**Hand-over after the visit: lit stage robot**

The customer builds robot dance shows for museums and school halls, and fits each robot to one hall's stage and lighting cues. They want a small battery robot, lit from inside, that drives about, dances with its body and head, and carries light props. They need five a year.

**Moving about**
- Moves off in any direction without turning first, at 0.3 m/s.
- The stage is hard and dry, with board joints up to 1 mm high.
- Stays on its feet in every pose, and when it is stopped hard or nudged.

**Dancing**
- Turns its body 80° to each side, bows its head 100° from upright both ways and twists it 80° each way. A quarter turn takes 2 s at most.
- Children stand close: no gap over 2 mm at the body's joints, in any pose.
- Holds a 50 g prop (a card, or a stick of 8 to 20 mm) 160 mm out from its middle.

**Light**
- Colours change on cue by radio. The bands of light must look even from the front row.
- Full white for a whole show, in a 25 °C room.

**Power and handling**
- Runs half an hour on a two-cell 7.4 V lithium pack, which their chargers take. The pack is changed without tools.
- One hand action cuts every drive. For transport it must be possible to make it dead, so that a knocked switch can't start it.
- A power cut in mid-move must break nothing.
- Stands upright in a case of 400 mm high by 280 by 250 mm, and weighs 1.8 kg at most.
- Their technicians replug the boards between shows, so these must be within reach.

**Our side:** we are a small robot workshop with machine tools, sheet-metal and woodworking equipment, printers for resin, filament and powder, and an electronics bench. Moulding, casting, plating and gear cutting go to outside firms.

---

**What the dance asks of it**

Three demands shape the robot: it moves off sideways, it bends without opening a gap, and it holds a prop far out on a small base. I budget 1.4 kg, of which the base takes about 850 g, the lower body section 220 g, the upper one 200 g and the head 150 g.

Two driven wheels and a castor must turn before they go sideways, so they are out. Four mecanum wheels would do it, but on 1 mm board joints a stiff four-wheeled base lifts one wheel and loses its heading. Three omni wheels at 120° always stand on the floor. They cost stability: with the treads 92 mm out, the tipping line passes 44 mm from the centre at the inner roller rows, where four wheels would give about 62 mm.

The wheels are 48 mm across, on 20 mm gearmotors of 150 rpm: 2.5 turns/s × π × 48 mm = 0.38 m/s in the slowest direction. Starting at 1 m/s² takes 1.4 N. The busiest wheel gives two thirds of that, 0.93 N × 24 mm = 0.022 N m, against 0.1 N m rated. Each motor hangs on a bent bracket of 2 mm aluminium under the deck, and a bottom plate ties the three brackets together.

**A body that bends without opening**

A hinge in the middle of an 88 mm tube, bent by 100°, opens a wedge of 44 mm × 1.75 rad = 77 mm on its outer side. That would need a bellows, which hides the light and catches fingers. Instead I cut the body where its section is a circle and let it swivel there. Two equal quarter-torus elbows on a short column form an S. The first swivel turns the body, the second bows the head and the third twists it. Every seam keeps its 1 mm gap in every pose.

All three swivels use one joint unit, so I design and spare it once. With the head level and the prop held, the bowing joint carries about 0.2 kg at 20 mm, 0.15 kg at 85 mm and 0.05 kg at 163.5 mm: 0.04 + 0.125 + 0.08 = 0.245 N m. A standard-size bus servo gives 0.5 N m rated and 1.5 N m stalled. The turning joint carries no weight about its upright axis. Its load of some 0.006 kg m², brought to 90°/s in 0.2 s, needs 0.05 N m. The twisting joint turns the head and the prop close to their own axis, and needs less.

The servo's shaft shouldn't carry the body as well. At the lowest joint the overhang comes to about 0.5 N m, so a 6810 thin-section bearing, 50 × 65 × 7, takes it: 0.5 N m over a 57.5 mm ball circle is 9 N. A printed dog on the servo's horn turns the rotor through a radial slot and leaves it free in the other directions, so the bearing alone locates the link. The dog's 0.2 mm of play at 18 mm radius is 0.6° of slack.

The bearing sets the tube's size. Around its 65 mm come the retainer's screws, a 78 mm housing and the elbow's collar, which makes 88 mm. The servo reaches 56.5 mm below the joint's mouth, so the column is 60 mm high.

Cables run inside, in through each housing's floor, round a slack loop and out through the rotor's bore. They mustn't be wound up, so a lug on the rotor meets a hard rubber bumper at 111° each way, just past the 110° that the bow uses.

**Shells, and the light in them**

At five robots a year no mould pays. Filament printing would show its layer lines when lit from behind. The shells, deck and skirts are therefore sintered in white PA12, with 1.6 mm walls on the elbows and head. The joint housings are printed in undyed PETG, which passes light on to the shell below.

Two light rings, under the lower elbow and under the head, have a thin 1.2 mm rim. Inside each, 24 LEDs stand 7 mm apart on a 54 mm drum, 14.5 mm behind the rim. Ports in the floors light the shells above. At full white a strip gives off 4.3 W, so the drum is a rolled 2 mm aluminium band that stands on the bearing's inner ring and leads heat into it. I estimate 70 °C at the strip and 58 °C at the PETG bearing seat.

**Holding the prop**

Two flat jaws close in a slot in the dome. A micro servo directly on a jaw's pin doesn't fit: the far end of its axis would lie √(32² + 20² + 22²) = 44 mm from the dome's centre, outside the 42.4 mm inner wall. It sits lower and turns one jaw through an 18-tooth pinion, and gear sectors make the other jaw follow. The rated 0.12 N m at the driven jaw, shared by two fingers at 45 mm, gives 1.3 N each. With a friction of 0.7 on rubber pads that holds 1.8 N, nearly four times the prop's weight.

Keys on the head's rim fill the ends of the slot. At 2 mm high they would leave 10 mm open below each jaw, enough for a child's fingertip, so they stand 8.5 mm high. Each jaw's back runs on past its key in a 24 mm arc round the pin. The key's top edge lies 25 mm from the pin, which leaves about 1 mm at any opening.

**Power, and being stopped**

A 1,300 mAh pack stores 9.6 Wh. It stands on edge in a well in the bottom plate and comes out downward when its strap is opened. A rocker switch and a pull-out link lie in series behind a 10 A fuse: either cuts every drive, and the link in a technician's pocket keeps the robot dead. One converter feeds the servos at 6 V, 8 A, against 5.2 A with all four stalled. Another feeds the lights. Power board, motor driver and radio controller stand open on the deck.

I fit no brakes, so the head is parked upright before switching off. After a cut in mid-bow it sinks on to a bumper.

With the head level and loaded I put the centre of mass about 30 mm off the middle and 101 mm high. A wheel then lifts at 9.81 × 14 / 101, or just over 1.3 m/s². The controller ramps at 1 m/s² at most. For harder stops, three nylon glides sit 2 mm above the floor at 81 mm radius, midway between the wheels. They land after 2 / (81 − 44), or 3°, while the balance point lies beyond 7°.

**Putting it together**

Joint units and wheel drives are built on the bench. The first unit goes into the column and the column on to the deck, then come boards, drives and bottom plate. The body grows upward: drum, light ring, elbow, next unit. Each link drops on a peg that sets its angle, and two screws hold it; the elbows have 5.2 mm holes for the driver. Service loops in the elbows let the next unit be plugged outside the mouth. The dome, skirts and battery come last.

**Check against the brief**

- Any direction at 0.3 m/s: met, 0.38 m/s. Joints of 1 mm: to be tested at speed, missed from rest in the worst pose. The glides clear them by 1 mm, but sideways a wheel runs on 7.5 mm rollers, and from rest such a step takes a push of 0.9 times the wheel's load. With the head over that wheel, at 8 N against 3 N on each of the others, these need a grip of 0.9 × 8 / (2 × 3 × cos 30°) = 1.4, which they lack. Larger rollers, or a run-up in each cue, must be worked out before release.
- Staying upright: at rest met by estimate, with 14 mm to the tipping line. Hard stops and nudges are to be tested; a wheel does lift, and how hard a stop or nudge the glides still catch has to be worked out.
- Turn 80°, bow 100°, twist 80°: met, 90°, 110° and 90° each way. Quarter turn: met, 1.5 s at the slowest joint, or 1.7 s with ramps of 0.2 s, against 2 s.
- Joint gaps: met against 2 mm, with 1 mm at each swivel and about 1 mm at the ends of the dome's slot. Missed at the top of the slot, which is 7.2 mm wide: even shut, the jaws leave about 12 mm of its length open there, they uncover more when they open, and a child's fingertip could reach the gear teeth. Before release, a shield must close the top to 2 mm or less in every jaw position, which may cost some of the jaws' opening. Its shape, and how the dome then goes on over the jaws, have to be worked out.
- Prop: met for a 50 g stick gripped near its balance point; the pads' V lies 184 mm out, against 160. On pads 6 mm wide, 1.3 N × 3 mm = 4 N mm holds it up to 8 mm off balance. Missed for a 50 g card gripped by its edge, which can turn in the pads when the head is level. No robot goes out before its cards have a light holder with a fork over the fingers' flat sides, so that it can't turn; its size and weight, and what holder and card take from the 14 mm to the tipping line, have to be worked out.
- Even light, and full white at 25 °C: to be tested. The warm PETG seat is the weak point: its creep at 58 °C has to be worked out, and if it yields, the housings must be printed in clear polycarbonate.
- Half an hour: not shown. At 12 W on average the pack lasts 0.8 h, but at full white the strips alone take 8.6 W, and a show above 19 W falls short: to be tested. The drives' average has to be added up first; above 19 W in all, pack and well must grow.
- Pack change without tools, cut-off and transport lock: met. The pack has an XT30 and a JST XH balance plug; whether their chargers take these is still to be asked of the customer. Radio cues: to be tested in a hall.
- Reach to the boards: met at the power board, missed elsewhere. The driver's plugs and the controller's signal plug lie under the controller, which four screws hold, and the converters and fuse board hang under the deck, behind the bottom plate. By hand-over, the sockets of both boards must face out at their free edges, with plugs and leads clear of the falling head, and the connections under the deck must move to the rim, behind a skirt that comes off by hand; the room and the leads' new ways have to be worked out.
- Power cut: to be tested. I expect the falling head to stop at 115 to 116.8°, and at 117° it could touch the controller's corner, so the margin is very thin. The bumpers must be moved to stop the head sooner, for which the 100° bow leaves room; how far is to be settled before release.
- Case: met, 351 mm high by 242 by 221 mm, against 400 by 280 by 250 mm.
- Mass: 1.4 kg budgeted, perhaps 1.5 kg when all pieces are summed; to be weighed.
- Five a year: met, with no moulds. Cost: not worked out.

The gearmotors' bronze bushes carry the wheels directly, up to about 8 N each, so I treat the motors as wearing parts; their life under that load is a question for the maker.

The model doesn't yet have the shield for the top of the jaw slot, the holder for the cards, the moved bumpers, any larger rollers, the outward-facing sockets or the under-deck connections moved to the rim.

design.py (build123d, millimetres) builds the pieces and their assembly, and ends with product, the parts list, where each made piece names the folder of its shop programs. Its other words: bodies: what moves as one, the first standing still; joins: how the copies of a body hold; joints: a tree, each at 0 in the pose drawn; flexible: thin and springy; couples: gears, screws, belts and cables; rolls: how it runs on the floor; cables: drawn only; order: each copy with the way it comes from, and how far; show: about six seconds of the product at work; along: threaded on before the wire is fixed; in_place: wound, tied or threaded where it sits; yearly: how many are made in a year; spec: the ratings, loads, sizes and flows of such a product; drives: what moves each axis; tools: tool points with their payload. Part 1 of 3:

FILE: design.py
"""Stage robot: three omni wheels, a lit S-shaped body with three swivels, and a head with two jaws."""
import math

from build123d import *


# ---- body
TUBE_R = 44
BEND_R = 44.5
WALL = 1.6
FLOOR = 3
GAP = 1  # running gap of each swivel
RING_H = 8
COLUMN_R = 40.5
COLUMN_H = 60
WINDOW_W, WINDOW_H, WINDOW_ANGLE = 10, 12, 84
FOOT_R, FOOT_SCREW_R, FOOT_BOSS_H = 30, 35, 11
HEAD_H = 40
ACCESS_D = 5.2
LINK_SCREW_R, LINK_SCREW_ANGLE = 21.5, -62
PILOT_R = 17.5
PEG_D, PEG_H, PEG_ANGLE = 5, 2.5, 180  # clocks each link and light ring on its rotor
PEG_FLOAT = 0.2  # its slot is this much longer at each end, so the pilot alone centres the link
DRUM_R, DRUM_T, DRUM_ARC = 27, 2, 350  # carries the LED strip 14.5 behind the rim, where its lamps stand 11 apart
DRUM_TOP = RING_H - WALL  # under the light ring's roof
DRUM_PLAY, DRUM_SLIT = 0.3, 4  # round the light ring's bosses; the way of the strip's leads
TONGUE_W, TONGUE_H = 2, 1  # clocks the drum's gap to that way
STRIP_Z = DRUM_TOP / 2
LED_COUNT, LEDS_A_METRE = 24, 144
PORT_RS, PORT_ARC, PORT_STEP = (29.5, 41), 48, 60  # openings in the floors that let the light into the shells
LEAD_ANGLE = 90  # where the cables cross a link's floor

# ---- pose
BASE_TURN = -4
HEAD_TURN = -14

# ---- holes for screws
M25_CLEAR, M3_CLEAR = 2.8, 3.4
LINK_CLEAR = 3.1  # ISO 273 coarse for M2.5: pilot and peg locate a link, and its screws only clamp it
TAP22_PILOT, TAP22_CLEAR, TAP29_PILOT = 1.9, 2.5, 2.5
M25_INSERT, M3_INSERT, INSERT_L = 3.5, 4, 4
CLINCH_D = 4.2

# ---- joint unit; z = 0 is the mouth of the shell that holds it
BEARING_BORE, BEARING_OD, BEARING_W = 50, 65, 7  # 6810
RETAINER_T = 3
BEARING_Z = -RETAINER_T - BEARING_W
DRUM_H = RETAINER_T + GAP + DRUM_TOP
SHOULDER_R, LIP_R = 30.7, 27
HOUSING_R, HOUSING_BODY_R, HOUSING_STEP = 39, 38, 9
HOUSING_DEPTH, HOUSING_FLOOR = 27.5, 4
SEAT_PLAY = 0.2
CRUSH_RIBS, CRUSH_ARC, CRUSH_ROOM, CRUSH = 12, 2, 0.3, 0.05  # both bearing seats stay as printed; ribs that yield centre the rings
HOUSING_FACE, ROTOR_FACE = -RETAINER_T - 0.4, GAP - 0.6  # set back, so that retainer and link bear on the bearing's rings alone
KEY_W, KEY_L = 6, 7  # clocks the housing in its shell
RETAINER_SCREW_R, RETAINER_SCREW_ANGLE, RETAINER_SINK = 35.5, 60, 1.6
ELBOW_SCREW_ANGLES, ELBOW_SCREW_DEPTH, ELBOW_SCREW_SEAT = (23, 100, 233), 6, 41.8
COLUMN_SCREW_ANGLES, COLUMN_SCREW_DEPTH, COLUMN_SCREW_SEAT = (45, 135, 225, 315), 25, 39.5
HORN_Z, HORN_D, HORN_T, HORN_PCD = -12, 20, 2.5, 14  # 25T disc horn, 4 x M3
DOG_HUB_D, DOG_T, DOG_R, DOG_D, DOG_NECK, DOG_FLOAT = 21, 5, 18, 9, 8, 0.7  # its round tip lies in the rotor's slot with SEAT_PLAY
ROTOR_WEB, ROTOR_WALL, ROTOR_INSERT_Z = 2.4, 1.8, -4
CABLE_R, LANE_RS = 13.1, (15.5, 18.3, 21.2)  # the cables in the rotor's bore, and their slack loops below it
GUARD_R, GUARD_T = 22.8, 1.2  # a wall keeps the slack loops from the lug
STOP_ANGLE, LUG_ARC, LUG_RS, LUG_Z = 111, 24, (24.6, 30), -19  # the rotor's lug meets a bumper at this angle each way
BUMPER_RS, BUMPER_ARC, RUBBER_T = (24.4, 30.4), 21, 6
BUMPER_SHORE, PAD_SHORE = 90, 60  # the bumper is hard, so that it stops the falling head above the controller
TIE_W, TIE_T = 3.2, 1.8  # eyes for the 2.5 mm ties at each end of a cable's slack loop
ENTRY_ANGLE = 90  # where the cables come through the housing's floor
SERVO_L, SERVO_W, SERVO_H, SERVO_OFFSET = 40.4, 20, 36.5, 10  # standard servo case
SERVO_TOP, EAR_T = -20, 2.5
SERVO_HOLES = [(-SERVO_OFFSET + x, y) for x in (-24, 24) for y in (-5, 5)]  # standard servo, 48 x 10
LIGHT_PLUG_AT, BUS_PLUG_AT, LEAD_PLUG_L = (-3, 16.5, -42), (-10, 25, -42), 18
SERVO_IN, SERVO_OUT = -10, (-14, -48)  # the bus sockets, in its bottom and its side

# ---- head; z = 0 is the dome's centre
SLOT_W = 7.2
SLOT_KEY_H = 8.5  # closes the slot's ends, 1 clear of the jaws' backs
DOME_SCREW_R, DOME_SCREW_SEAT, DOME_BOSS_R = 40.5, 3, 4
DOME_EDGE_R, DOME_SLEEVE_Z = 1, 30
JAW_T = 6
MODULE, JAW_TEETH, PINION_TEETH, BACKLASH = 1.25, 32, 18, 0.25
PIVOT_Y, PIVOT_Z, PIN_D, PIN_L, PIN_GRIP = MODULE * JAW_TEETH / 2, 22, 3, 15, 13
PIN_BORE = 3.3  # free on the pin even when printed 0.2 small
CLIP_GROOVE, CLIP_D, CLIP_T = 2.3, 6, 0.6  # DIN 6799
JAW_OPEN = 45
JAW_BACK = [(9.5, 86), (10.3, 72), (12, 59), (18, 51.5), (29, 46), (39.5, 36), (44, 23), (41.5, 11.5), (38.9, 7.4)]  # ends in an arc of 24 round the pin
JAW_NOSE = [(0.4, 76), (2, 81), (6, 86)]
JAW_THROAT = [(6.5, 42), (4, 52), (1, 61)]
PAD_FACE = [(0.1, 76), (0.1, 73), (3.4, 67)]  # a flat for thin things, and a V that cups rods of 6 to 25
PAD_ROOT = [(6.4, 60), (6.4, 77)]  # dovetailed into the finger
MESH_ANGLE = 6 * 360 / JAW_TEETH  # the pinion lies six teeth below the line of the pins
MESH_R = MODULE * (JAW_TEETH + PINION_TEETH) / 2
PINION_Y = -PIVOT_Y + MESH_R * math.cos(math.radians(MESH_ANGLE))
PINION_Z = PIVOT_Z - MESH_R * math.sin(math.radians(MESH_ANGLE))
CHEEK_X, CHEEK_T = 3.3, 3
FRAME_FEET = [(x, y) for x in (-11, 11) for y in (-28, 28)]
FRAME_BOSS_H, FRAME_BASE = 4, 3
FRAME_Z = -HEAD_H + FLOOR + FRAME_BOSS_H
MICRO_L, MICRO_W, MICRO_OFFSET, MICRO_HOLES = 22.8, 12.2, 5.3, 28  # micro servo case
MICRO_TOP, MICRO_EAR, MICRO_H, SPLINE_L = 3.6, 11, 28.5, 4  # from the jaws' middle plane
ARM_L, ARM_W, ARM_T, ARM_HUB_D, ARM_TOP, ARM_PLAY = 15, 4.6, 1.5, 7, 1.4, 0.3  # the micro servo's horn

# ---- base; x points to the first wheel
DECK_Z, DECK_T, DECK_R, DECK_FLAT_R, DECK_EDGE = 58, 4, 98.5, 94, 1
DECK_UNDER = DECK_Z - DECK_T
WHEEL_ANGLES = (0, 120, 240)
RIB_W, RIB_H, RIB_RING_R, RIB_END_R = 2, 6, 42, 88  # under the deck
SKIRT_R, SKIRT_WAIST, SKIRT_Z, SKIRT_ARC = 110.5, (106.5, 38), 15, 88
RIM_SCREW_R, RIM_SCREW_ANGLE = 93.5, 19
WHEEL_R, WHEEL_W, WHEEL_BOSS = 24, 16, 4
ROLLERS, ROLLER_R, ROLLER_L = 9, 3.75, 9
MOTOR_FACE_R, MOTOR_D, MOTOR_L, MOTOR_HOLES = 70, 20, 50, 15  # 20 mm gearmotor, 2 x M2.5
SHAFT_D, SHAFT_FLAT, SHAFT_L = 4, 1.5, 17
BRACKET_T, BRACKET_W, BRACKET_BEND_R, MOTOR_BOSS_D = 2, 32, 2, 7.4
BRACKET_TOP, BRACKET_BOTTOM = DECK_UNDER - WHEEL_R, -14  # from the axle
BRACKET_OUT, BRACKET_IN, BRACKET_TIP_R = 20, -14, 2
BRACKET_SCREW_R, BRACKET_SCREW_Y, PLATE_SCREW_R = 85, 11, 61.5
HUB_X, HUB_BOSS_D, HUB_BOSS_L, HUB_D, HUB_FLANGE = 4, 11, 6, 19, 4
HUB_PILOT_D, HUB_PILOT_L, HUB_PCD, HUB_CHAMFER = 7.9, 4, 14, 0.4
WHEEL_X = HUB_X + HUB_BOSS_L + HUB_FLANGE
PLATE_R, PLATE_T, PLATE_Z = 88, 3, WHEEL_R + BRACKET_BOTTOM
PLATE_RIB_H, PLATE_RIB_R, PLATE_RIB_L = 8, 40, 76
GLIDE_R, GLIDE_D, GLIDE_H = 81, 12, 5  # 2 above the floor, midway between the wheels
BATTERY_L, BATTERY_W, BATTERY_H, BATTERY_AT, BATTERY_ANGLE = 70, 14, 34, (60, -8), 60  # on edge
BATTERY_PLAY, BAY_L = 0.6, 17  # its plugs lie in a bay at its end
STRAP_W, STRAP_T = 12, 1
CONVERTER_L, CONVERTER_W, CONVERTER_RS, POST_H = 43, 21, (52, 75), 8  # under the deck
CONVERTER_HOLES = [(-7.5, -18), (7.5, 18)]
BUNDLE_HOLE, HARNESS_SLOT = (49, 2), (-60, 23)

# ---- boards
PCB_T = 1.6
POWER_L, POWER_W, POWER_R, POWER_ANGLE, TRAY_H = 67, 35, 62.5, -60, 6
POWER_HOLES = [(x, y) for x in (-29.5, 29.5) for y in (-13.5, 13.5)]
OUTLETS = [(x, 12.5) for x in (-18, -6, 6)]
INLET, STOP_LINK = (-22, -5.5), [(18, 12), (27, 4.5)]
SWITCH_AT, SWITCH_PITCH, METER_AT = (23.5, -5), 7, (0.5, -11)
XT30_L, XT30_W, XT30_H, XT30_PITCH = 10.2, 5.2, 17, 5  # AMASS XT30
XT30PW_L, XT30PW_HOLE_D, XT30PW_LEG, XT30PW_LEG_PITCH, XT30PW_LEG_D = 18.5, 1.9, 10, 11, 1  # AMASS XT30PW-M, from its pins
JST = {"PH": (2, 3.9, 4.5, 6, 8), "XH": (2.5, 4.9, 5.8, 7, 9.8), "VH": (3.96, 4, 8.5, 9, 16.5)}  # pitch, ends, width, socket's and mated height
STACK_W, STACK_L, STACK_AT, STACK_RELIEF_R = 55, 70, (-57, -20), 41.5
STACK_HOLES = [(-22, -29.5), (22, -29.5), (-22, 29.5), (9, 29.5)]
BOARD_CORNER_R, BOARD_HOLE_D = 2, 3.2
PIN_HOLE_D, VH_HOLE_D, SOLDER_PIN_D, SOLDER_PIN_L = 1.8, 1.7, 1.6, 2.6
LOW_SPACER, HIGH_SPACER = 5, 25
HEADER_AT, HEADER_PINS, HEADER_PITCH, HEADER_HOLE_D = (-15.7, -5.5), 16, 2.54, 1
DRIVE_PLUG_AT = (-10.5, -27.5)
MOTOR_PLUGS = [(4, y) for y in (-11, 3, 17)]
BRIDGE_X = -8.3  # a motor's driver chip lies beside its plug
SIGNAL_PLUG_AT = (14, -22)  # under the controller
FUSE_L, FUSE_W, FUSE_AT = 54, 34, (-60, -19)  # under the deck
FUSE_HOLES = [(x, y) for x in (-23, 23) for y in (-13, 13)]
FEED_PLUGS = [(x, 11) for x in (-12, 0, 12)]
RAIL_PLUG_AT, LAMP_PLUG_AT, FUSE_SIGNAL_AT = (-9.5, -10), (9.5, -10), (21.5, 0)
INLINE_AT, INLINE_TURN, INLINE_L = (-43, -59, 77), -25, 34

BOTTOM = (Align.CENTER, Align.CENTER, Align.MIN)
TOP = (Align.CENTER, Align.CENTER, Align.MAX)


def polar(r, angle, z=0):
    return (r * math.cos(math.radians(angle)), r * math.sin(math.radians(angle)), z)


def radial(r, angle, z):
    """A place on a round wall, its z pointing outward."""
    return Rot(0, 0, angle) * Pos(r, 0, z) * Rot(0, 90, 0)


def half_section(*corners):
    """A closed outline of (r, z) corners, to revolve about z."""
    with BuildSketch(Plane.XZ) as section:
        with BuildLine():
            Polyline(*corners, close=True)
        make_face()
    return section.sketch


def ring_sector(radii, middle, arc):
    """A piece of a flat ring, centred on an angle."""
    with BuildSketch() as sector:
        Polygon((0, 0), *[polar(2 * radii[1], middle + side * arc / 2)[:2] for side in (-1, 1)], align=None)
        Circle(radii[1], mode=Mode.INTERSECT)
        Circle(radii[0], mode=Mode.SUBTRACT)
    return sector.sketch


def light_ports(first, count):
    """The openings between the spokes of a floor."""
    with BuildSketch() as ports:
        for k in range(count):
            add(ring_sector(PORT_RS, first + k * PORT_STEP, PORT_ARC))
        fillet(ports.vertices(), 2)
    return ports.sketch


def crush_ribs(crest, root, top):
    """Upright ribs round a bearing's seat, each with a lead-in."""
    with BuildPart() as rib:
        revolve(half_section((root, BEARING_Z), (crest, BEARING_Z), (crest, top - 1.2), (root, top)), Axis.Z, revolution_arc=CRUSH_ARC)
    return [Rot(0, 0, k * 360 / CRUSH_RIBS) * rib.part for k in range(CRUSH_RIBS)]


def peg(base, top):
    """A round key that stands up from a rotor or a light ring into what lies on it."""
    r = PEG_D / 2
    with BuildPart() as key:
        revolve(half_section((0, base), (r, base), (r, top + PEG_H - 0.6), (r - 0.6, top + PEG_H), (0, top + PEG_H)), Axis.Z)
    return Pos(*PEG_AT) * key.part


def peg_slot():
    """Takes a peg closely across, and leaves it room along the radius."""
    with BuildSketch() as slot:
        with Locations(PEG_AT):
            SlotCenterToCenter(2 * PEG_FLOAT, PEG_D + SEAT_PLAY, rotation=PEG_ANGLE)
    return slot.sketch


def housing_seat(depth):
    """The room that a joint housing takes in a shell, with its lead-in, its conical shoulder and its keyway."""
    mouth, body = HOUSING_R + SEAT_PLAY, HOUSING_BODY_R + SEAT_PLAY
    step = -HOUSING_STEP + SEAT_PLAY
    with BuildPart() as seat:
        revolve(half_section((0, 0), (mouth + 0.4, 0), (mouth, -0.4), (mouth, step), (body, step - mouth + body), (body, -depth), (0, -depth)), Axis.Z)
        Box(HOUSING_R, KEY_W + SEAT_PLAY, HOUSING_STEP + KEY_L + 0.5, align=(Align.MIN, Align.CENTER, Align.MAX))
    return seat.part


def gear_teeth(teeth, angles):
    """Involute teeth of 20 degrees that point along the given angles, on their root circle."""
    pitch = MODULE * teeth / 2
    base, root, tip = pitch * math.cos(math.radians(20)), pitch - 1.25 * MODULE, pitch + MODULE

    def involute(r):
        pressure = math.acos(min(base / r, 1))
        return math.tan(pressure) - pressure

    def flank(r, side):
        half = (math.pi * MODULE - BACKLASH) / 4 / pitch + involute(pitch) - involute(r)
        return polar(r, side * math.degrees(half))[:2]

    with BuildSketch() as tooth:
        with BuildLine():
            for side in (1, -1):
                Line(flank(root - 1, side), flank(base, side))
                Spline(*[flank(base + (tip - base) * k / 4, side) for k in range(5)])
            Line(flank(tip, 1), flank(tip, -1))
            Line(flank(root - 1, 1), flank(root - 1, -1))
        make_face()
    with BuildSketch() as gear:
        Circle(root)
        with Locations(*[Rot(0, 0, angle) for angle in angles]):
            add(tooth.sketch)
    return gear.sketch


def spline_outline():
    """The 20-tooth, 4.8 mm spline of a micro servo."""
    with BuildSketch() as outline:
        Polygon(*[polar(2.4 if k % 2 else 2.15, 9 * k)[:2] for k in range(40)], align=None)
    return outline.sketch


LINK_SCREWS = [polar(LINK_SCREW_R, LINK_SCREW_ANGLE + turn)[:2] for turn in (0, 180)]
PEG_AT = polar(LINK_SCREW_R, PEG_ANGLE)[:2]
HORN_SCREWS = [polar(HORN_PCD / 2, 45 + 90 * k)[:2] for k in range(4)]
HUB_SCREWS = [polar(HUB_PCD / 2, 45 + 90 * k)[:2] for k in range(4)]
RETAINER_SCREWS = [polar(RETAINER_SCREW_R, RETAINER_SCREW_ANGLE + 120 * k)[:2] for k in range(3)]
FOOT_SCREWS = [polar(FOOT_SCREW_R, 45 + 90 * k)[:2] for k in range(4)]
MICRO_SCREWS = [(PINION_Y, PINION_Z - MICRO_OFFSET + side * MICRO_HOLES / 2) for side in (1, -1)]
WHEEL_SIDES = [Rot(0, 0, angle) for angle in WHEEL_ANGLES]
OUTLET = Pos(-BEND_R, 0, BEND_R) * Rot(0, -90, 0)  # an elbow's upper mouth
POWER_SIDE = Rot(0, 0, POWER_ANGLE) * Pos(POWER_R, 0) * Rot(0, 0, 90)
BATTERY_SIDE = Rot(0, 0, BATTERY_ANGLE) * Pos(*BATTERY_AT, -PLATE_T)
WELL_W, WELL_L, WELL_H = BATTERY_W + BATTERY_PLAY + 2 * WALL, BATTERY_L + BATTERY_PLAY + 2 * WALL, BATTERY_H + WALL
GLIDE_SIDES = [side * Rot(0, 0, 60) for side in WHEEL_SIDES]
CONVERTER_SIDES = [Rot(0, 0, POWER_ANGLE) * Pos(r, 0) * Rot(0, 180, 0) for r in CONVERTER_RS]  # z points down from the deck
FUSE_SIDE = Pos(*FUSE_AT) * Rot(0, 0, 90) * Rot(180, 0, 0)
DECK_INSERTS = [POWER_SIDE * Pos(*hole) for hole in POWER_HOLES] + [Pos(*STACK_AT) * Pos(*hole) for hole in STACK_HOLES]


# ---------------------------------------------------------------- base


def make_deck():
    """z = 0 is the underside, where the converters and the fuse board hang on posts."""
    rim_screws = [polar(RIM_SCREW_R, angle + side * RIM_SCREW_ANGLE) for angle in WHEEL_ANGLES for side in (-1, 1)]
    pilot = FOOT_R - SEAT_PLAY
    with BuildPart() as deck:
        revolve(half_section((pilot - 2, 0), (DECK_R, 0), (DECK_R, DECK_EDGE), (DECK_FLAT_R, DECK_T), (pilot, DECK_T),
                             (pilot, DECK_T + 1.4), (pilot - 0.6, DECK_T + 2), (pilot - 2, DECK_T + 2)), Axis.Z)
        with Locations(*rim_screws):
            Cylinder(3.4, DECK_T, align=BOTTOM)
        with BuildSketch():
            with PolarLocations(0, len(WHEEL_ANGLES), 60):
                Rectangle(RIB_END_R, RIB_W, align=(Align.MIN, Align.CENTER))
            Circle(RIB_RING_R)
            Circle(RIB_RING_R - RIB_W, mode=Mode.SUBTRACT)
        extrude(amount=-RIB_H)
        with BuildSketch():
            with Locations(*rim_screws, *FOOT_SCREWS):
                Circle(M3_CLEAR / 2)
            with Locations(*[side * Pos(BRACKET_SCREW_R, y) for side in WHEEL_SIDES for y in (-BRACKET_SCREW_Y, BRACKET_SCREW_Y)]):
                Circle(M3_CLEAR / 2)
            with Locations(*DECK_INSERTS):
                Circle(M3_INSERT / 2)
            with Locations(BUNDLE_HOLE):
                SlotOverall(18, 8, rotation=90)
            with Locations(HARNESS_SLOT):
                SlotOverall(26, 10)
        extrude(amount=DECK_T, mode=Mode.SUBTRACT)
        for sides, holes, boss, bore in ((CONVERTER_SIDES, CONVERTER_HOLES, 5.6, TAP22_PILOT), ([FUSE_SIDE], FUSE_HOLES, 6.4, TAP29_PILOT)):
            with Locations(*[side * Pos(*hole, POST_H) for side in sides for hole in holes]):
                Cylinder(boss / 2, POST_H, align=TOP)
                Cylinder(bore / 2, POST_H + 1, align=TOP, mode=Mode.SUBTRACT)
    return deck.part


def make_skirt():
    """One arc between two wheels, centred on x; z = 0 is its top."""
    waist, low = (SKIRT_WAIST[0], SKIRT_WAIST[1] - DECK_UNDER), SKIRT_Z - DECK_UNDER
    flange_r, flange_t, end_r = 89.5, 2, 96
    screw_angle = 60 - RIM_SCREW_ANGLE
    with BuildPart() as skirt:
        with BuildSketch(Plane.XZ.rotated((0, 0, -SKIRT_ARC / 2))):
            with BuildLine():
                ThreePointArc((DECK_R, 0), waist, (SKIRT_R, low))
                Polyline((SKIRT_R, low), (end_r, low), (end_r, -flange_t), (flange_r, -flange_t), (flange_r, 0), (DECK_R, 0))
            make_face()
        revolve(axis=Axis.Z, revolution_arc=SKIRT_ARC)
        with BuildSketch(Plane.XZ.rotated((0, 0, -SKIRT_ARC / 2 + 1))):
            with BuildLine():
                ThreePointArc((DECK_R - 0.4, -flange_t), (waist[0] - WALL, waist[1]), (SKIRT_R - WALL, low - 1))
                Polyline((SKIRT_R - WALL, low - 1), (flange_r, low - 1), (flange_r, -flange_t), (DECK_R - 0.4, -flange_t))
            make_face()
        revolve(axis=Axis.Z, revolution_arc=SKIRT_ARC - 2, mode=Mode.SUBTRACT)
        with Locations(*[polar(RIM_SCREW_R, side * screw_angle) for side in (-1, 1)]):
            Cylinder(4.2, 7, align=TOP)
            Cylinder(M3_INSERT / 2, 6, align=TOP, mode=Mode.SUBTRACT)
    return skirt.part


def make_bottom_plate():
    """Ties the three brackets; ribs back the glides, and the battery goes up into its well from below; z = 0 is its top"""
    room_w, room_l = BATTERY_W + BATTERY_PLAY, BATTERY_L + BATTERY_PLAY
    way = room_w / 2 - WALL
    with BuildPart() as plate:
        with BuildSketch():
            Circle(PLATE_R)
            with PolarLocations(MOTOR_FACE_R + WHEEL_X - 2, len(WHEEL_ANGLES)):
                Rectangle(WHEEL_W, 2 * PLATE_R, align=(Align.MIN, Align.CENTER), mode=Mode.SUBTRACT)
            with PolarLocations(36, len(WHEEL_ANGLES)):
                SlotOverall(32, 20, mode=Mode.SUBTRACT)
            with Locations(*[side * Pos(PLATE_SCREW_R, y) for side in WHEEL_SIDES for y in (-BRACKET_SCREW_Y, BRACKET_SCREW_Y)]):
                Circle(M3_CLEAR / 2, mode=Mode.SUBTRACT)
        extrude(amount=-PLATE_T)
        with BuildSketch():
            with Locations(*GLIDE_SIDES):
                Rectangle(PLATE_R - 2, RIB_W, align=(Align.MIN, Align.CENTER))
                with Locations((PLATE_RIB_R, 0)):
                    Rectangle(RIB_W, PLATE_RIB_L)
        extrude(amount=PLATE_RIB_H)
        with Locations(BATTERY_SIDE):
            Box(WELL_W, WELL_L, WELL_H, align=BOTTOM)
            Box(room_w, room_l, BATTERY_H, align=BOTTOM, mode=Mode.SUBTRACT)
            with Locations((0, (WELL_L + BAY_L) / 2)):
                Box(room_w, BAY_L, PLATE_T, align=BOTTOM, mode=Mode.SUBTRACT)
            with GridLocations(WELL_W + 2, 0, 2, 1):
                Box(2, STRAP_W + 1, PLATE_T, align=BOTTOM, mode=Mode.SUBTRACT)
        with BuildSketch(Plane(BATTERY_SIDE * Pos(0, room_l / 2) * Rot(90, 0, 0))):  # the leads' way to the bay, with a gable
            Polygon((-way, 0), (way, 0), (way, BATTERY_H - way - 2), (0, BATTERY_H - 2), (-way, BATTERY_H - way - 2), align=None)
        extrude(amount=WALL, both=True, mode=Mode.SUBTRACT)
    return plate.part


def make_motor_bracket():
    """x is the axle; the motor's face lies on x = 0"""
    t, top, bottom = BRACKET_T, BRACKET_TOP, BRACKET_BOTTOM
    with BuildPart() as bracket:
        with BuildSketch(Plane.XZ) as section:
            Polygon((BRACKET_IN, bottom), (t, bottom), (t, top - t), (BRACKET_OUT, top - t), (BRACKET_OUT, top), (0, top),
                    (0, bottom + t), (BRACKET_IN, bottom + t), align=None)
            for corners, r in ((((t, top - t), (0, bottom + t)), BRACKET_BEND_R), (((0, top), (t, bottom)), BRACKET_BEND_R + t)):
                fillet([v for v in section.vertices() if (round(v.X), round(v.Y)) in corners], r)
        extrude(amount=BRACKET_W / 2, both=True)
        tips = bracket.edges().filter_by(Axis.Z).group_by(Axis.X)
        fillet(tips[0] + tips[-1], BRACKET_TIP_R)
        with BuildSketch(Plane.YZ):
            Circle(MOTOR_BOSS_D / 2)
            with GridLocations(MOTOR_HOLES, 0, 2, 1):
                Circle(M25_CLEAR / 2)
        extrude(amount=t, mode=Mode.SUBTRACT)
        with Locations((BRACKET_SCREW_R - MOTOR_FACE_R, 0, top - t), (PLATE_SCREW_R - MOTOR_FACE_R, 0, bottom)):
            with GridLocations(0, 2 * BRACKET_SCREW_Y, 1, 2):
                Cylinder(CLINCH_D / 2, t, align=BOTTOM, mode=Mode.SUBTRACT)
    return bracket.part


def make_wheel_hub():
    """z is the axle, from the end that faces the motor"""
    bore, boss, flange, pilot, c = SHAFT_D / 2, HUB_BOSS_D / 2, HUB_D / 2, HUB_PILOT_D / 2, HUB_CHAMFER
    seat = HUB_BOSS_L + HUB_FLANGE
    end = seat + HUB_PILOT_L
    with BuildPart() as hub:
        revolve(half_section((bore, 0), (boss, 0), (boss, HUB_BOSS_L), (flange, HUB_BOSS_L), (flange, seat - c), (flange - c, seat),
                             (pilot, seat), (pilot, end - c), (pilot - c, end), (bore + 0.2, end), (bore, end - 0.2)), Axis.Z)
        with Locations(*[(x, y, HUB_BOSS_L) for x, y in HUB_SCREWS]):
            Cylinder(2.5 / 2, HUB_FLANGE, align=BOTTOM, mode=Mode.SUBTRACT)
        with Locations(radial(0, 0, HUB_BOSS_L / 2)):
            Cylinder(3 / 2, boss, align=BOTTOM, mode=Mode.SUBTRACT)
    return hub.part


def make_power_tray():
    with BuildPart() as tray:
        with BuildSketch():
            RectangleRounded(POWER_L, POWER_W, BOARD_CORNER_R)
        extrude(amount=TRAY_H)
        with BuildSketch(Plane.XY.offset(1.2)):
            Rectangle(POWER_L - 2 * 1.2, POWER_W - 2 * 1.2)
            with Locations(*[(x + math.copysign(1, x), y + math.copysign(1, y)) for x, y in POWER_HOLES]):
                RectangleRounded(9, 9, 3, mode=Mode.SUBTRACT)
        extrude(amount=TRAY_H, mode=Mode.SUBTRACT)
        with Locations(*POWER_HOLES):
            Cylinder(M3_CLEAR / 2, TRAY_H, align=BOTTOM, mode=Mode.SUBTRACT)
    return tray.part


def make_power_board():
    with BuildPart() as board:
        with BuildSketch():
            RectangleRounded(POWER_L, POWER_W, BOARD_CORNER_R)
            with Locations(*POWER_HOLES):
                Circle(BOARD_HOLE_D / 2, mode=Mode.SUBTRACT)
            for places, pitch in (([INLET, *OUTLETS], XT30_PITCH), ([SWITCH_AT], SWITCH_PITCH)):
                with Locations(*places):
                    with GridLocations(pitch, 0, 2, 1):
                        Circle(PIN_HOLE_D / 2, mode=Mode.SUBTRACT)
            with Locations(*STOP_LINK):
                with GridLocations(JST["VH"][0], 0, 2, 1):
                    Circle(VH_HOLE_D / 2, mode=Mode.SUBTRACT)
        extrude(amount=PCB_T)
    return board.part


def make_controller():
    """Its far right side is relieved round the column"""
    with BuildPart() as board:
        with BuildSketch():
            RectangleRounded(STACK_W, STACK_L, BOARD_CORNER_R)
            with Locations((-STACK_AT[0], -STACK_AT[1])):
                Circle(STACK_RELIEF_R, mode=Mode.SUBTRACT)
            with Locations(*STACK_HOLES):
                Circle(BOARD_HOLE_D / 2, mode=Mode.SUBTRACT)
            with Locations(HEADER_AT):
                with GridLocations(0, HEADER_PITCH, 1, HEADER_PINS):
                    Circle(HEADER_HOLE_D / 2, mode=Mode.SUBTRACT)
        extrude(amount=PCB_T)
    return board.part


def make_driver_board():
    """The controller's outline and holes, and those for the pins and legs of the supply's socket."""
    with BuildPart() as board:
        add(make_controller())
        with Locations(DRIVE_PLUG_AT):
            with GridLocations(0, XT30_PITCH, 1, 2):
                Hole(XT30PW_HOLE_D / 2)
            with Locations((XT30PW_LEG, 0)):
                with GridLocations(0, XT30PW_LEG_PITCH, 1, 2):
                    Hole(XT30PW_LEG_D / 2)
    return board.part


def make_fuse_board():
    """Shares the servo rail out among three fused feeds; all of the body's leads plug in here"""
    with BuildPart() as board:
        with BuildSketch():
            RectangleRounded(FUSE_L, FUSE_W, BOARD_CORNER_R)
            with Locations(*FUSE_HOLES):
                Circle(BOARD_HOLE_D / 2, mode=Mode.SUBTRACT)
            with Locations(RAIL_PLUG_AT):
                with GridLocations(JST["VH"][0], 0, 4, 1):
                    Circle(VH_HOLE_D / 2, mode=Mode.SUBTRACT)
        extrude(amount=PCB_T)
    return board.part


# ---------------------------------------------------------------- body


def make_column():
    bore = HOUSING_BODY_R + SEAT_PLAY
    with BuildPart() as column:
        revolve(half_section((FOOT_R + 0.4, 0), (COLUMN_R, 0), (COLUMN_R, COLUMN_H), (bore, COLUMN_H), (bore, 2), (FOOT_R, 2), (FOOT_R, 0.4)), Axis.Z)
        with Locations((0, 0, COLUMN_H)):
            add(housing_seat(HOUSING_STEP + 2), mode=Mode.SUBTRACT)
        with Locations(*FOOT_SCREWS):
            Cylinder(4, FOOT_BOSS_H, align=BOTTOM)
            Cylinder(TAP29_PILOT / 2, FOOT_BOSS_H, align=BOTTOM, mode=Mode.SUBTRACT)
        with Locations(Rot(0, 0, WINDOW_ANGLE) * Pos(COLUMN_R, 0, 2)):
            Box(8, WINDOW_W, WINDOW_H - 2, align=BOTTOM, mode=Mode.SUBTRACT)
        with Locations(*[radial(COLUMN_SCREW_SEAT, angle, COLUMN_H - COLUMN_SCREW_DEPTH) for angle in COLUMN_SCREW_ANGLES]):
            Cylinder(ACCESS_D / 2, 2, align=BOTTOM, mode=Mode.SUBTRACT)
            Cylinder(TAP22_CLEAR / 2, 3, align=TOP, mode=Mode.SUBTRACT)
    return column.part


def make_elbow():
    """Its floor lies on z = 0 and is screwed to a rotor; its mouth takes the next joint unit."""
    bend = Axis((-BEND_R, 0, 0), (0, -1, 0))
    collar = HOUSING_STEP + 2
    with BuildPart() as room:
        with BuildSketch():
            Circle(TUBE_R - WALL)
        revolve(axis=bend, revolution_arc=90)
        split(bisect_by=Plane.XY.offset(FLOOR))
        split(bisect_by=Plane.YZ.offset(collar - BEND_R))
    with BuildPart() as elbow:
        with BuildSketch():
            Circle(TUBE_R)
        revolve(axis=bend, revolution_arc=90)
        add(room.part, mode=Mode.SUBTRACT)
        with Locations(OUTLET):
            add(housing_seat(collar + 1), mode=Mode.SUBTRACT)
        revolve(half_section((0, 0), (PILOT_R + 0.4, 0), (PILOT_R, 0.4), (PILOT_R, FLOOR), (0, FLOOR)), Axis.Z, mode=Mode.SUBTRACT)
        extrude(light_ports(-2 * PORT_STEP, 5), amount=FLOOR, mode=Mode.SUBTRACT)
        extrude(peg_slot(), amount=FLOOR, mode=Mode.SUBTRACT)
        with Locations(*[(x, y, FLOOR) for x, y in LINK_SCREWS]):
            Cylinder(LINK_CLEAR / 2, FLOOR, align=TOP, mode=Mode.SUBTRACT)
            Cylinder(ACCESS_D / 2, BEND_R + TUBE_R, align=BOTTOM, mode=Mode.SUBTRACT)
        with Locations(*[OUTLET * radial(ELBOW_SCREW_SEAT, angle, -ELBOW_SCREW_DEPTH) for angle in ELBOW_SCREW_ANGLES]):
            Cylinder(ACCESS_D / 2, 6, align=BOTTOM, mode=Mode.SUBTRACT)
            Cylinder(TAP22_CLEAR / 2, 3, align=TOP, mode=Mode.SUBTRACT)
    return elbow.part


def make_light_ring():
    """Goes between a rotor and its link. Its roof lies on the LED drum, whose strip lights the thin rim, the shell below and, through the ports, the shell above."""
    rim, lip, collar, hub = 1.2, 1, PILOT_R - SEAT_PLAY, PILOT_R + WALL
    reach = DRUM_R - DRUM_T - DRUM_PLAY
    boss = half_section((hub - 0.5, 0), (reach - 0.6, 0), (reach, 0.6), (reach, DRUM_TOP), (hub - 0.5, DRUM_TOP))
    with BuildPart() as ring:
        revolve(half_section((PILOT_R + 0.4, 0), (hub, 0), (hub, DRUM_TOP), (TUBE_R - rim, DRUM_TOP), (TUBE_R - rim, lip), (PORT_RS[1], lip), (PORT_RS[1], 0),
                             (TUBE_R, 0), (TUBE_R, RING_H), (collar, RING_H), (collar, RING_H + 1.6), (collar - 0.4, RING_H + 2),
                             (collar - WALL, RING_H + 2), (collar - WALL, 4.2), (PILOT_R, 2.4), (PILOT_R, 0.4)), Axis.Z)
        extrude(Pos(0, 0, DRUM_TOP) * light_ports(0, 6), amount=WALL, mode=Mode.SUBTRACT)
        for angle, arc in ((LINK_SCREW_ANGLE, 21), (LINK_SCREW_ANGLE + 180, 21), (PEG_ANGLE, 36)):
            revolve(Rot(0, 0, angle - arc / 2) * boss, Axis.Z, revolution_arc=arc)
        add(peg(RING_H, RING_H))
        extrude(peg_slot(), amount=FLOOR, mode=Mode.SUBTRACT)
        with Locations(Pos(*PEG_AT) * Rot(0, 0, PEG_ANGLE)):  # the slot runs out towards the drum
            Box(PEG_D, PEG_D + SEAT_PLAY, FLOOR, align=(Align.MIN, Align.CENTER, Align.MIN), mode=Mode.SUBTRACT)
        with Locations(*LINK_SCREWS):
            Cylinder(LINK_CLEAR / 2, RING_H, align=BOTTOM, mode=Mode.SUBTRACT)
        Box(DRUM_R, DRUM_SLIT, DRUM_TOP - TONGUE_H, align=(Align.MIN, Align.CENTER, Align.MIN), mode=Mode.SUBTRACT)  # the strip's leads
        with Locations((DRUM_R, 0, DRUM_TOP)):
            Box(DRUM_R - PILOT_R, TONGUE_W, TONGUE_H, align=(Align.MAX, Align.CENTER, Align.MAX))
    return ring.part


def make_led_drum():
    """The clamp ring of a lit joint: a rolled band that backs the LED strip and leads its heat into the bearing; the leads pass its gap"""
    with BuildPart() as drum:
        with BuildSketch(Plane.XZ.rotated((0, 0, 180 - DRUM_ARC / 2))):
            with Locations((DRUM_R, 0)):
                Rectangle(DRUM_T, DRUM_H, align=(Align.MAX, Align.MIN))
        revolve(axis=Axis.Z, revolution_arc=DRUM_ARC)
    return drum.part


def make_joint_housing():
    """Holds the servo from below, and the bearing and two bumpers from above"""
    seat, low, floor = BEARING_OD / 2 + CRUSH_ROOM, -HOUSING_DEPTH, HOUSING_FLOOR - HOUSING_DEPTH
    inside, guard, top = HOUSING_BODY_R - 2, GUARD_R + GUARD_T, HORN_Z - 0.6
    post = STOP_ANGLE + LUG_ARC / 2 + BUMPER_ARC
    with BuildPart() as housing:
        revolve(half_section((0, low), (HOUSING_BODY_R - 1, low), (HOUSING_BODY_R, low + 1), (HOUSING_BODY_R, -HOUSING_STEP - HOUSING_R + HOUSING_BODY_R),
                             (HOUSING_R, -HOUSING_STEP), (HOUSING_R, HOUSING_FACE), (seat + 0.4, HOUSING_FACE), (seat, HOUSING_FACE - 0.4), (seat, BEARING_Z),
                             (SHOULDER_R, BEARING_Z), (SHOULDER_R, BEARING_Z - 1), (inside, BEARING_Z - 1 - inside + SHOULDER_R), (inside, floor),
                             (guard, floor), (guard, top), (GUARD_R, top), (GUARD_R, floor), (0, floor)), Axis.Z)
        add(crush_ribs(BEARING_OD / 2 - CRUSH, seat + 0.1, HOUSING_FACE - 0.4))
        with BuildSketch(Plane.YZ.offset(inside + 1)):  # the key, pointed to find its way
            Polygon((KEY_W / 2, 1 - HOUSING_STEP), (-KEY_W / 2, 1 - HOUSING_STEP), (-KEY_W / 2, KEY_W / 2 - HOUSING_STEP - KEY_L),
                    (0, -HOUSING_STEP - KEY_L), (KEY_W / 2, KEY_W / 2 - HOUSING_STEP - KEY_L), align=None)
        extrude(amount=HOUSING_R - SEAT_PLAY - inside - 1)
        for side in (-1, 1):  # a post behind each bumper, and a ledge under its heel
            extrude(Pos(0, 0, floor) * ring_sector((GUARD_R + 0.5, inside + 1), side * (post + 8), 16), amount=top - floor)
            extrude(Pos(0, 0, floor) * ring_sector((GUARD_R + 0.5, BUMPER_RS[1]), side * post, 14), amount=LUG_Z - floor)
        with Locations(*[(x, y, floor) for x, y in SERVO_HOLES]):
            Cylinder(3, SERVO_TOP - floor, align=BOTTOM)
        with Locations(*[Rot(0, 0, angle) * Pos(inside - 2, 0, floor) for angle in COLUMN_SCREW_ANGLES]):
            Box(6, 6, 1.6, align=BOTTOM)
        with BuildSketch(Plane.XY.offset(low)):
            Circle(GUARD_R)
            Rectangle(2 * HOUSING_R, SERVO_W + 7, mode=Mode.SUBTRACT)
            with Locations((-SERVO_OFFSET, 0)):
                Rectangle(SERVO_L + 0.6, SERVO_W + 0.6)
            with Locations(*SERVO_HOLES):
                Circle(TAP29_PILOT / 2)
        extrude(amount=top - low, mode=Mode.SUBTRACT)
        with Locations(*[Rot(0, 0, ENTRY_ANGLE + side * 8) * Pos(guard - GUARD_T / 2, 0, floor) for side in (-1, 1)]):
            Box(2 * GUARD_T, TIE_T, TIE_W, align=BOTTOM, mode=Mode.SUBTRACT)
        with Locations(*[(x, y, HOUSING_FACE) for x, y in RETAINER_SCREWS]):
            Cylinder(TAP22_PILOT / 2, 5.6, align=TOP, mode=Mode.SUBTRACT)
        with Locations(*[radial(HOUSING_R, angle, -ELBOW_SCREW_DEPTH) for angle in ELBOW_SCREW_ANGLES]):
            Cylinder(TAP22_PILOT / 2, 8, align=TOP, mode=Mode.SUBTRACT)
        with Locations(*[radial(HOUSING_BODY_R, angle, -COLUMN_SCREW_DEPTH) for angle in COLUMN_SCREW_ANGLES]):
            Cylinder(TAP22_PILOT / 2, 6, align=TOP, mode=Mode.SUBTRACT)
    return housing.part


def make_bumper():
    """A rubber block in the lug's track, about the joint's axis"""
    with BuildPart() as bumper:
        extrude(ring_sector(BUMPER_RS, 0, BUMPER_ARC), amount=RUBBER_T)
    return bumper.part


def make_drive_dog():
    """Screwed to the servo's horn. Its tip turns the rotor and slides along and up in its slot, so the bearing alone locates the link"""
    with BuildPart() as dog:
        with BuildSketch() as outline:
            Circle(DOG_HUB_D / 2)
            Rectangle(DOG_R, DOG_NECK, align=(Align.MIN, Align.CENTER))
            fillet([corner for corner in outline.vertices() if 0 < corner.X < DOG_HUB_D / 2], 3)
            with Locations((DOG_R, 0)):
                Circle(DOG_D / 2)
        extrude(amount=DOG_T)
        chamfer(dog.edges().group_by(Axis.Z)[0], 0.4)
        Hole(3)
        with Locations(*HORN_SCREWS):
            Hole(M3_CLEAR / 2)
    return dog.part


def make_retainer():
    """Clamps the bearing's outer ring; z = 0 is its top"""
    with BuildPart() as retainer:
        with BuildSketch():
            Circle(HOUSING_R)
            Circle(SHOULDER_R, mode=Mode.SUBTRACT)
        extrude(amount=-RETAINER_T)
        with Locations(*RETAINER_SCREWS):
            CounterBoreHole(TAP22_CLEAR / 2, 2.4, RETAINER_SINK, RETAINER_T)
    return retainer.part


def make_rotor():
    """Turns in the bearing and carries the next link; the dog and the cables lie in its bore, and its lug hangs between the bumpers"""
    spigot, collar, web = BEARING_BORE / 2 - CRUSH_ROOM, PILOT_R - SEAT_PLAY, HORN_Z + ROTOR_WEB
    bore, inside = collar - WALL, spigot - ROTOR_WALL
    with BuildPart() as rotor:
        revolve(half_section((bore + 0.8, HORN_Z), (LIP_R, HORN_Z), (LIP_R, BEARING_Z), (spigot, BEARING_Z), (spigot, ROTOR_FACE - 0.5), (spigot - 0.5, ROTOR_FACE),
                             (inside, ROTOR_FACE), (inside, web), (collar, web), (collar, GAP + 1.6), (collar - 0.4, GAP + 2),
                             (bore + 0.4, GAP + 2), (bore, GAP + 1.6), (bore, HORN_Z + 0.8)), Axis.Z)
        add(crush_ribs(BEARING_BORE / 2 + CRUSH, spigot - 0.1, -RETAINER_T - 0.4))
        with BuildSketch(Plane.XY.offset(web)):
            for angle, arc in ((LINK_SCREW_ANGLE, 21), (LINK_SCREW_ANGLE + 180, 21), (PEG_ANGLE, LUG_ARC), (0, 48)):
                add(ring_sector((collar - 0.5, inside + 0.5), angle, arc))
        extrude(amount=ROTOR_FACE - web)
        add(peg(ROTOR_FACE, GAP))
        extrude(Pos(0, 0, LUG_Z) * ring_sector(LUG_RS, 180, LUG_ARC), amount=BEARING_Z - 0.6 - LUG_Z)
        with BuildSketch(Plane.XY.offset(HORN_Z)):  # the dog's slot
            SlotCenterPoint(((DOG_R + DOG_FLOAT) / 2, 0), (DOG_R + DOG_FLOAT, 0), DOG_D + SEAT_PLAY)
        extrude(amount=GAP + 2 - HORN_Z, mode=Mode.SUBTRACT)
        with Locations(Rot(0, 0, LEAD_ANGLE) * Pos(collar, 0, web + 3)):
            Box(2 * WALL + 1, TIE_W, TIE_T, mode=Mode.SUBTRACT)
        with Locations(*[(x, y, ROTOR_INSERT_Z) for x, y in LINK_SCREWS]):  # the inserts go in from below, and pull against a shoulder
            Cylinder(M25_CLEAR / 2, GAP - ROTOR_INSERT_Z, align=BOTTOM, mode=Mode.SUBTRACT)
            Cylinder(M25_INSERT / 2, INSERT_L, align=TOP, mode=Mode.SUBTRACT)
            with Locations((0, 0, -INSERT_L)):
                Cylinder(2, ROTOR_INSERT_Z - INSERT_L - HORN_Z, align=TOP, mode=Mode.SUBTRACT)
    return rotor.part


def make_clamp_ring():
    """The link presses it on the bearing's inner ring"""
    with BuildPart() as ring:
        with BuildSketch():
            Circle(LIP_R)
            Circle(BEARING_BORE / 2, mode=Mode.SUBTRACT)
        extrude(amount=RETAINER_T + GAP)
    return ring.part


# ---------------------------------------------------------------- head


def make_head_cylinder():
    """z = 0 is the underside; a lip inside its rim locates the dome."""
    inside = TUBE_R - WALL
    lip = inside - SEAT_PLAY
    key_top, key_arc = HEAD_H + SLOT_KEY_H, 2 * math.degrees(math.asin((SLOT_W / 2 - 0.2) / TUBE_R))
    key = half_section((lip - 1, HEAD_H), (TUBE_R, HEAD_H), (math.sqrt(TUBE_R**2 - SLOT_KEY_H**2), key_top), (lip - 1, key_top))
    with BuildPart() as head:
        revolve(half_section((PILOT_R + 0.4, 0), (TUBE_R, 0), (TUBE_R, HEAD_H), (lip, HEAD_H), (lip, HEAD_H + 2), (lip - 0.5, HEAD_H + 2.6), (lip - 1.4, HEAD_H + 2.6),
                             (lip - 1.4, HEAD_H - 1.4), (inside, HEAD_H - 3), (inside, FLOOR), (PILOT_R, FLOOR), (PILOT_R, 0.4)), Axis.Z)
        with PolarLocations(DOME_SCREW_R, 2):
            with Locations((-0.5, 0)):
                Cylinder(3.7, HEAD_H, align=BOTTOM)
            with Locations((0, 0, HEAD_H)):
                Box(10, 2 * DOME_BOSS_R + 0.4, 4, align=BOTTOM, mode=Mode.SUBTRACT)
                Cylinder(M25_INSERT / 2, INSERT_L + 2, align=TOP, mode=Mode.SUBTRACT)
        for angle in (90, 270):  # two keys close the ends of the slot
            revolve(Rot(0, 0, angle - key_arc / 2) * key, Axis.Z, revolution_arc=key_arc)
        extrude(light_ports(PORT_STEP / 2, 6), amount=FLOOR, mode=Mode.SUBTRACT)
        extrude(peg_slot(), amount=FLOOR, mode=Mode.SUBTRACT)
        with Locations(*FRAME_FEET):
            Cylinder(3.2, FLOOR + FRAME_BOSS_H, align=BOTTOM)
            with Locations((0, 0, FLOOR + FRAME_BOSS_H)):
                Cylinder(TAP22_PILOT / 2, 6, align=TOP, mode=Mode.SUBTRACT)
        with Locations(*LINK_SCREWS):
            Cylinder(LINK_CLEAR / 2, FLOOR, align=BOTTOM, mode=Mode.SUBTRACT)
    return head.part

def make_dome_half():
    """One side of the jaws' slot, with the driver's way to a link screw and its own sunk screw."""
    with BuildPart() as room:
        Sphere(TUBE_R - WALL, rotation=(0, 0, 180))
        with Locations((DOME_SCREW_R, 0)):
            Cylinder(DOME_BOSS_R, 2 * TUBE_R, mode=Mode.SUBTRACT)
        with Locations((*LINK_SCREWS[0], DOME_SLEEVE_Z)):
            Cylinder(ACCESS_D / 2 + 1, TUBE_R, align=BOTTOM, mode=Mode.SUBTRACT)
    with BuildPart() as dome:
        Sphere(TUBE_R, rotation=(0, 0, 180))
        split(bisect_by=Plane.XY)
        split(bisect_by=Plane.YZ.offset(SLOT_W / 2))
        fillet(dome.edges().sort_by(Axis.Z)[-1], DOME_EDGE_R)
        add(room.part, mode=Mode.SUBTRACT)
        with Locations(LINK_SCREWS[0]):
            Cylinder(ACCESS_D / 2, TUBE_R, align=BOTTOM, mode=Mode.SUBTRACT)
        with Locations((DOME_SCREW_R, 0, DOME_SCREW_SEAT)):
            Cylinder(2.5, TUBE_R, align=BOTTOM, mode=Mode.SUBTRACT)
            Cylinder(M25_CLEAR / 2, DOME_SCREW_SEAT, align=TOP, mode=Mode.SUBTRACT)
    return dome.part


def about_pin(line):
    return [(x - PIVOT_Y, z - PIVOT_Z) for x, z in line]


PAD_OUTLINE = about_pin([JAW_THROAT[-1], *PAD_ROOT, JAW_NOSE[0], *PAD_FACE])


def jaw(first_tooth, teeth):
    """A finger and a lobe on a gear sector, about its pin; x points away from the other jaw."""
    back, nose, throat, root = (about_pin(line) for line in (JAW_BACK, JAW_NOSE, JAW_THROAT, PAD_ROOT))
    pitch = 360 / JAW_TEETH
    sector = gear_teeth(JAW_TEETH, [180 + (first_tooth + k) * pitch for k in range(teeth)])
    with BuildPart() as plate:
        with BuildSketch():
            with BuildLine():
                Spline(*back)
                Polyline(back[-1], polar(16, -35)[:2], polar(16, 140)[:2], throat[0])
                Spline(*throat)
                Polyline(throat[-1], *root, nose[0])
                ThreePointArc(*nose)
                Line(nose[-1], back[0])
            make_face()
            add(sector)
            Circle(PIN_BORE / 2, mode=Mode.SUBTRACT)
        extrude(amount=JAW_T / 2, both=True)
    return plate.part


def make_driven_jaw():
    return jaw(-1, 14)


def make_idle_jaw():
    return jaw(-1.5, 9)


def make_jaw_pad():
    """White rubber, flush with the jaw's sides"""
    with BuildPart() as pad:
        with BuildSketch():
            Polygon(*PAD_OUTLINE, align=None)
        extrude(amount=RUBBER_T / 2, both=True)
    return pad.part


def make_pinion():
    """z is its axis; the servo's horn lies in a pocket underneath and drives it"""
    wheel = gear_teeth(PINION_TEETH, [90 - MESH_ANGLE + (k + 0.5) * 360 / PINION_TEETH for k in range(PINION_TEETH)])
    with BuildPart() as pinion:
        extrude(wheel, amount=JAW_T / 2, both=True)
        with BuildSketch(Plane.XY.offset(ARM_TOP)):
            SlotOverall(ARM_L + ARM_PLAY, ARM_W + ARM_PLAY)
            Circle((ARM_HUB_D + ARM_PLAY) / 2)
        extrude(amount=-JAW_T, mode=Mode.SUBTRACT)
        Cylinder(1.2, JAW_T, mode=Mode.SUBTRACT)
    return pinion.part


def make_jaw_frame():
    """Two cheeks on a foot, about the dome's centre; one cheek carries the micro servo"""
    outer, top = CHEEK_X + CHEEK_T, FRAME_Z + FRAME_BASE
    with BuildPart() as frame:
        with BuildSketch(Plane.YZ):
            Polygon((-17, FRAME_Z), (17, FRAME_Z), (17, 0), (PIVOT_Y + 4, PIVOT_Z - 3), (PIVOT_Y, PIVOT_Z + 5), (-PIVOT_Y, PIVOT_Z + 5),
                    (-PIVOT_Y - 4, PIVOT_Z - 3), (-17, 0), align=None)
            with Locations((-PIVOT_Y, PIVOT_Z), (PIVOT_Y, PIVOT_Z)):
                Circle(5.5)
                Circle(PIN_BORE / 2, mode=Mode.SUBTRACT)
            with Locations((8, -8)):
                SlotOverall(32, 9, rotation=90, mode=Mode.SUBTRACT)
            with Locations((0, 17)):
                SlotOverall(24, 9, mode=Mode.SUBTRACT)
        extrude(amount=outer, both=True)
        with Locations((0, 0, top)):
            Box(2 * CHEEK_X, 2 * TUBE_R, 2 * TUBE_R, align=BOTTOM, mode=Mode.SUBTRACT)
        with BuildSketch(Plane.XY.offset(FRAME_Z)):
            foot_x, foot_y = FRAME_FEET[-1]
            Rectangle(2 * outer, 2 * foot_y)
            with Locations((0, -foot_y), (0, foot_y)):
                SlotCenterToCenter(2 * foot_x, 7)
            with Locations(*FRAME_FEET):
                Circle(TAP22_CLEAR / 2, mode=Mode.SUBTRACT)
        extrude(amount=FRAME_BASE)
        with BuildSketch(Plane.YZ.offset(-outer)):
            with Locations(*MICRO_SCREWS):
                Rectangle(8, 4.8)
        extrude(amount=outer - MICRO_EAR)
        with BuildSketch(Plane.YZ):
            with Locations((PINION_Y, PINION_Z - MICRO_OFFSET)):
                Rectangle(MICRO_W + 0.4, MICRO_L + 0.4)
            with Locations(*MICRO_SCREWS):
                Circle(TAP22_PILOT / 2)
        extrude(amount=-MICRO_EAR, mode=Mode.SUBTRACT)
        with BuildSketch(Plane.YZ):
            with Locations((PINION_Y, PINION_Z)):
                Circle(3)
        extrude(amount=outer, mode=Mode.SUBTRACT)
    return frame.part


# ---------------------------------------------------------------- bought units


def make_servo_case():
    """In the joint unit's coordinates"""
    with BuildPart() as case:
        with BuildSketch(Plane.XY.offset(SERVO_TOP)):
            with Locations((-SERVO_OFFSET, 0)):
                RectangleRounded(SERVO_L, SERVO_W, 1.5)
        extrude(amount=-SERVO_H)
        with BuildSketch(Plane.XY.offset(-HOUSING_DEPTH)):
            with Locations((-SERVO_OFFSET, 0)):
                RectangleRounded(54, 18, 2.5)
            with Locations(*SERVO_HOLES):
                Circle(1.8, mode=Mode.SUBTRACT)
        extrude(amount=-EAR_T)
        with Locations((0, 0, SERVO_TOP)):
            Cylinder(6.5, 1.5, align=BOTTOM)
            Cylinder(3, 10, mode=Mode.SUBTRACT)
        with Locations((0, 0, SERVO_TOP - 2)):  # the output gear's room
            Cylinder(8.2, 3, align=TOP, mode=Mode.SUBTRACT)
        with Locations((SERVO_IN, 0, SERVO_TOP - SERVO_H), (SERVO_OUT[0], SERVO_W / 2, SERVO_OUT[1])):  # the two bus plugs in their sockets
            Box(9, 4, 4)
    return case.part


def make_servo_output():
    """Output gear, shaft, disc horn and its centre screw"""
    low = HORN_Z - HORN_T
    with BuildPart() as output:
        revolve(half_section((0, SERVO_TOP - 4.9), (8, SERVO_TOP - 4.9), (8, SERVO_TOP - 2.1), (2.95, SERVO_TOP - 2.1), (2.95, low - 3), (4.5, low - 3), (4.5, low),
                             (HORN_D / 2, low), (HORN_D / 2, HORN_Z), (2.75, HORN_Z), (2.75, HORN_Z + 2), (0, HORN_Z + 2)), Axis.Z)
        with Locations(*[(x, y, low) for x, y in HORN_SCREWS]):
            Cylinder(1.5, HORN_T, align=BOTTOM, mode=Mode.SUBTRACT)
    return output.part


def make_micro_case():
    """z is the shaft, z = 0 the jaws' middle plane; the case runs along -x"""
    with BuildPart() as case:
        with Locations((-MICRO_OFFSET, 0, -MICRO_TOP - MICRO_H)):
            Box(MICRO_L, MICRO_W, MICRO_H - 5, align=BOTTOM)
        with BuildSketch(Plane.XY.offset(-MICRO_EAR)):
            with Locations((-MICRO_OFFSET, 0)):
                Rectangle(MICRO_HOLES + 4.4, MICRO_W)
                with GridLocations(MICRO_HOLES, 0, 2, 1):
                    Circle(1.2, mode=Mode.SUBTRACT)
        extrude(amount=-EAR_T)
        with Locations((0, 0, -MICRO_TOP)):
            Cylinder(5.8, 5, align=TOP)
            with Locations((-6, 0)):
                Cylinder(2.8, 5, align=TOP)
            Cylinder(2.45, 4, align=TOP, mode=Mode.SUBTRACT)
    return case.part


def make_micro_output():
    with BuildPart() as output:
        extrude(Pos(0, 0, -MICRO_TOP) * spline_outline(), amount=SPLINE_L)
        with Locations((0, 0, -MICRO_TOP)):
            Cylinder(2.4, 3.9, align=TOP)
        with Locations((0, 0, SPLINE_L - MICRO_TOP)):
            Cylinder(1, 5, align=TOP, mode=Mode.SUBTRACT)
    return output.part


def make_jaw_horn():
    """The micro servo's two-armed horn, its arms clipped short"""
    with BuildPart() as horn:
        with BuildSketch(Plane.XY.offset(ARM_TOP)):
            SlotOverall(ARM_L, ARM_W)
        extrude(amount=-ARM_T)
        with Locations((0, 0, ARM_TOP)):
            Cylinder(ARM_HUB_D / 2, ARM_TOP + JAW_T / 2, align=TOP)
        extrude(Pos(0, 0, SPLINE_L - MICRO_TOP) * spline_outline(), amount=-SPLINE_L, mode=Mode.SUBTRACT)
        Cylinder(1.1, JAW_T, mode=Mode.SUBTRACT)
    return horn.part


def make_bearing_inner():
    with BuildPart() as ring:
        with BuildSketch():
            Circle(LIP_R + 0.3)
            Circle(BEARING_BORE / 2, mode=Mode.SUBTRACT)
        extrude(amount=BEARING_W)
    return ring.part


def make_bearing_outer():
    """With the balls and shields."""
    inner, race, w = LIP_R + 0.35, SHOULDER_R - 0.4, BEARING_W
    with BuildPart() as ring:
        revolve(half_section((inner, 0.4), (race, 0.4), (race, 0), (BEARING_OD / 2, 0), (BEARING_OD / 2, w), (race, w), (race, w - 0.4), (inner, w - 0.4)), Axis.Z)
    return ring.part


def make_led_strip():
    """In the light ring's coordinates; its ends lie at the drum's gap, their solder joints sleeved"""
    middle = DRUM_R + 0.2
    step = math.degrees(1000 / LEDS_A_METRE / middle)
    first = 180 - LED_COUNT * step / 2
    with BuildPart() as strip:
        with BuildSketch(Plane.XZ.rotated((0, 0, first))):
            with Locations((middle, STRIP_Z)):
                Rectangle(0.4, 5)
        revolve(axis=Axis.Z, revolution_arc=LED_COUNT * step)
        with Locations(*[radial(middle, first + (k + 0.5) * step, STRIP_Z) for k in range(LED_COUNT)]):
            Box(2, 2, 1.1, align=BOTTOM)
    return strip.part


def make_motor_case():
    """Gearbox, motor and encoder; the shaft points along +z from the face"""
    r = MOTOR_D / 2
    with BuildPart() as case:
        revolve(half_section((0, -MOTOR_L), (r - 1, -MOTOR_L), (r - 1, 6 - MOTOR_L), (r - 0.3, 6 - MOTOR_L), (r - 0.3, -19), (r, -19), (r, 0), (3.5, 0), (3.5, 1.5),
                             (SHAFT_D / 2 + 0.03, 1.5), (SHAFT_D / 2 + 0.03, -8), (0, -8)), Axis.Z)
        with Locations((0, -MOTOR_HOLES / 2), (0, MOTOR_HOLES / 2)):
            Cylinder(2.5 / 2, 5, align=TOP, mode=Mode.SUBTRACT)
        with Locations((-r, 0, 3 - MOTOR_L)):  # encoder plug, on top
            Box(6, 11, 4)
    return case.part


def make_motor_shaft():
    with BuildPart() as shaft:
        with Locations((0, 0, -7.9)):
            Cylinder(SHAFT_D / 2 - 0.01, SHAFT_L + 7.9, align=BOTTOM)
        with Locations((SHAFT_FLAT + 1, 0, 3)):
            Box(2, SHAFT_D, SHAFT_L, align=BOTTOM, mode=Mode.SUBTRACT)
    return shaft.part


ROLLER_ROWS = [Pos(0, 0, WHEEL_W * (1 + 2 * row) / 4) * Rot(0, 0, row * 180 / ROLLERS) for row in (0, 1)]
ROLLER_CIRCLE = WHEEL_R - ROLLER_R
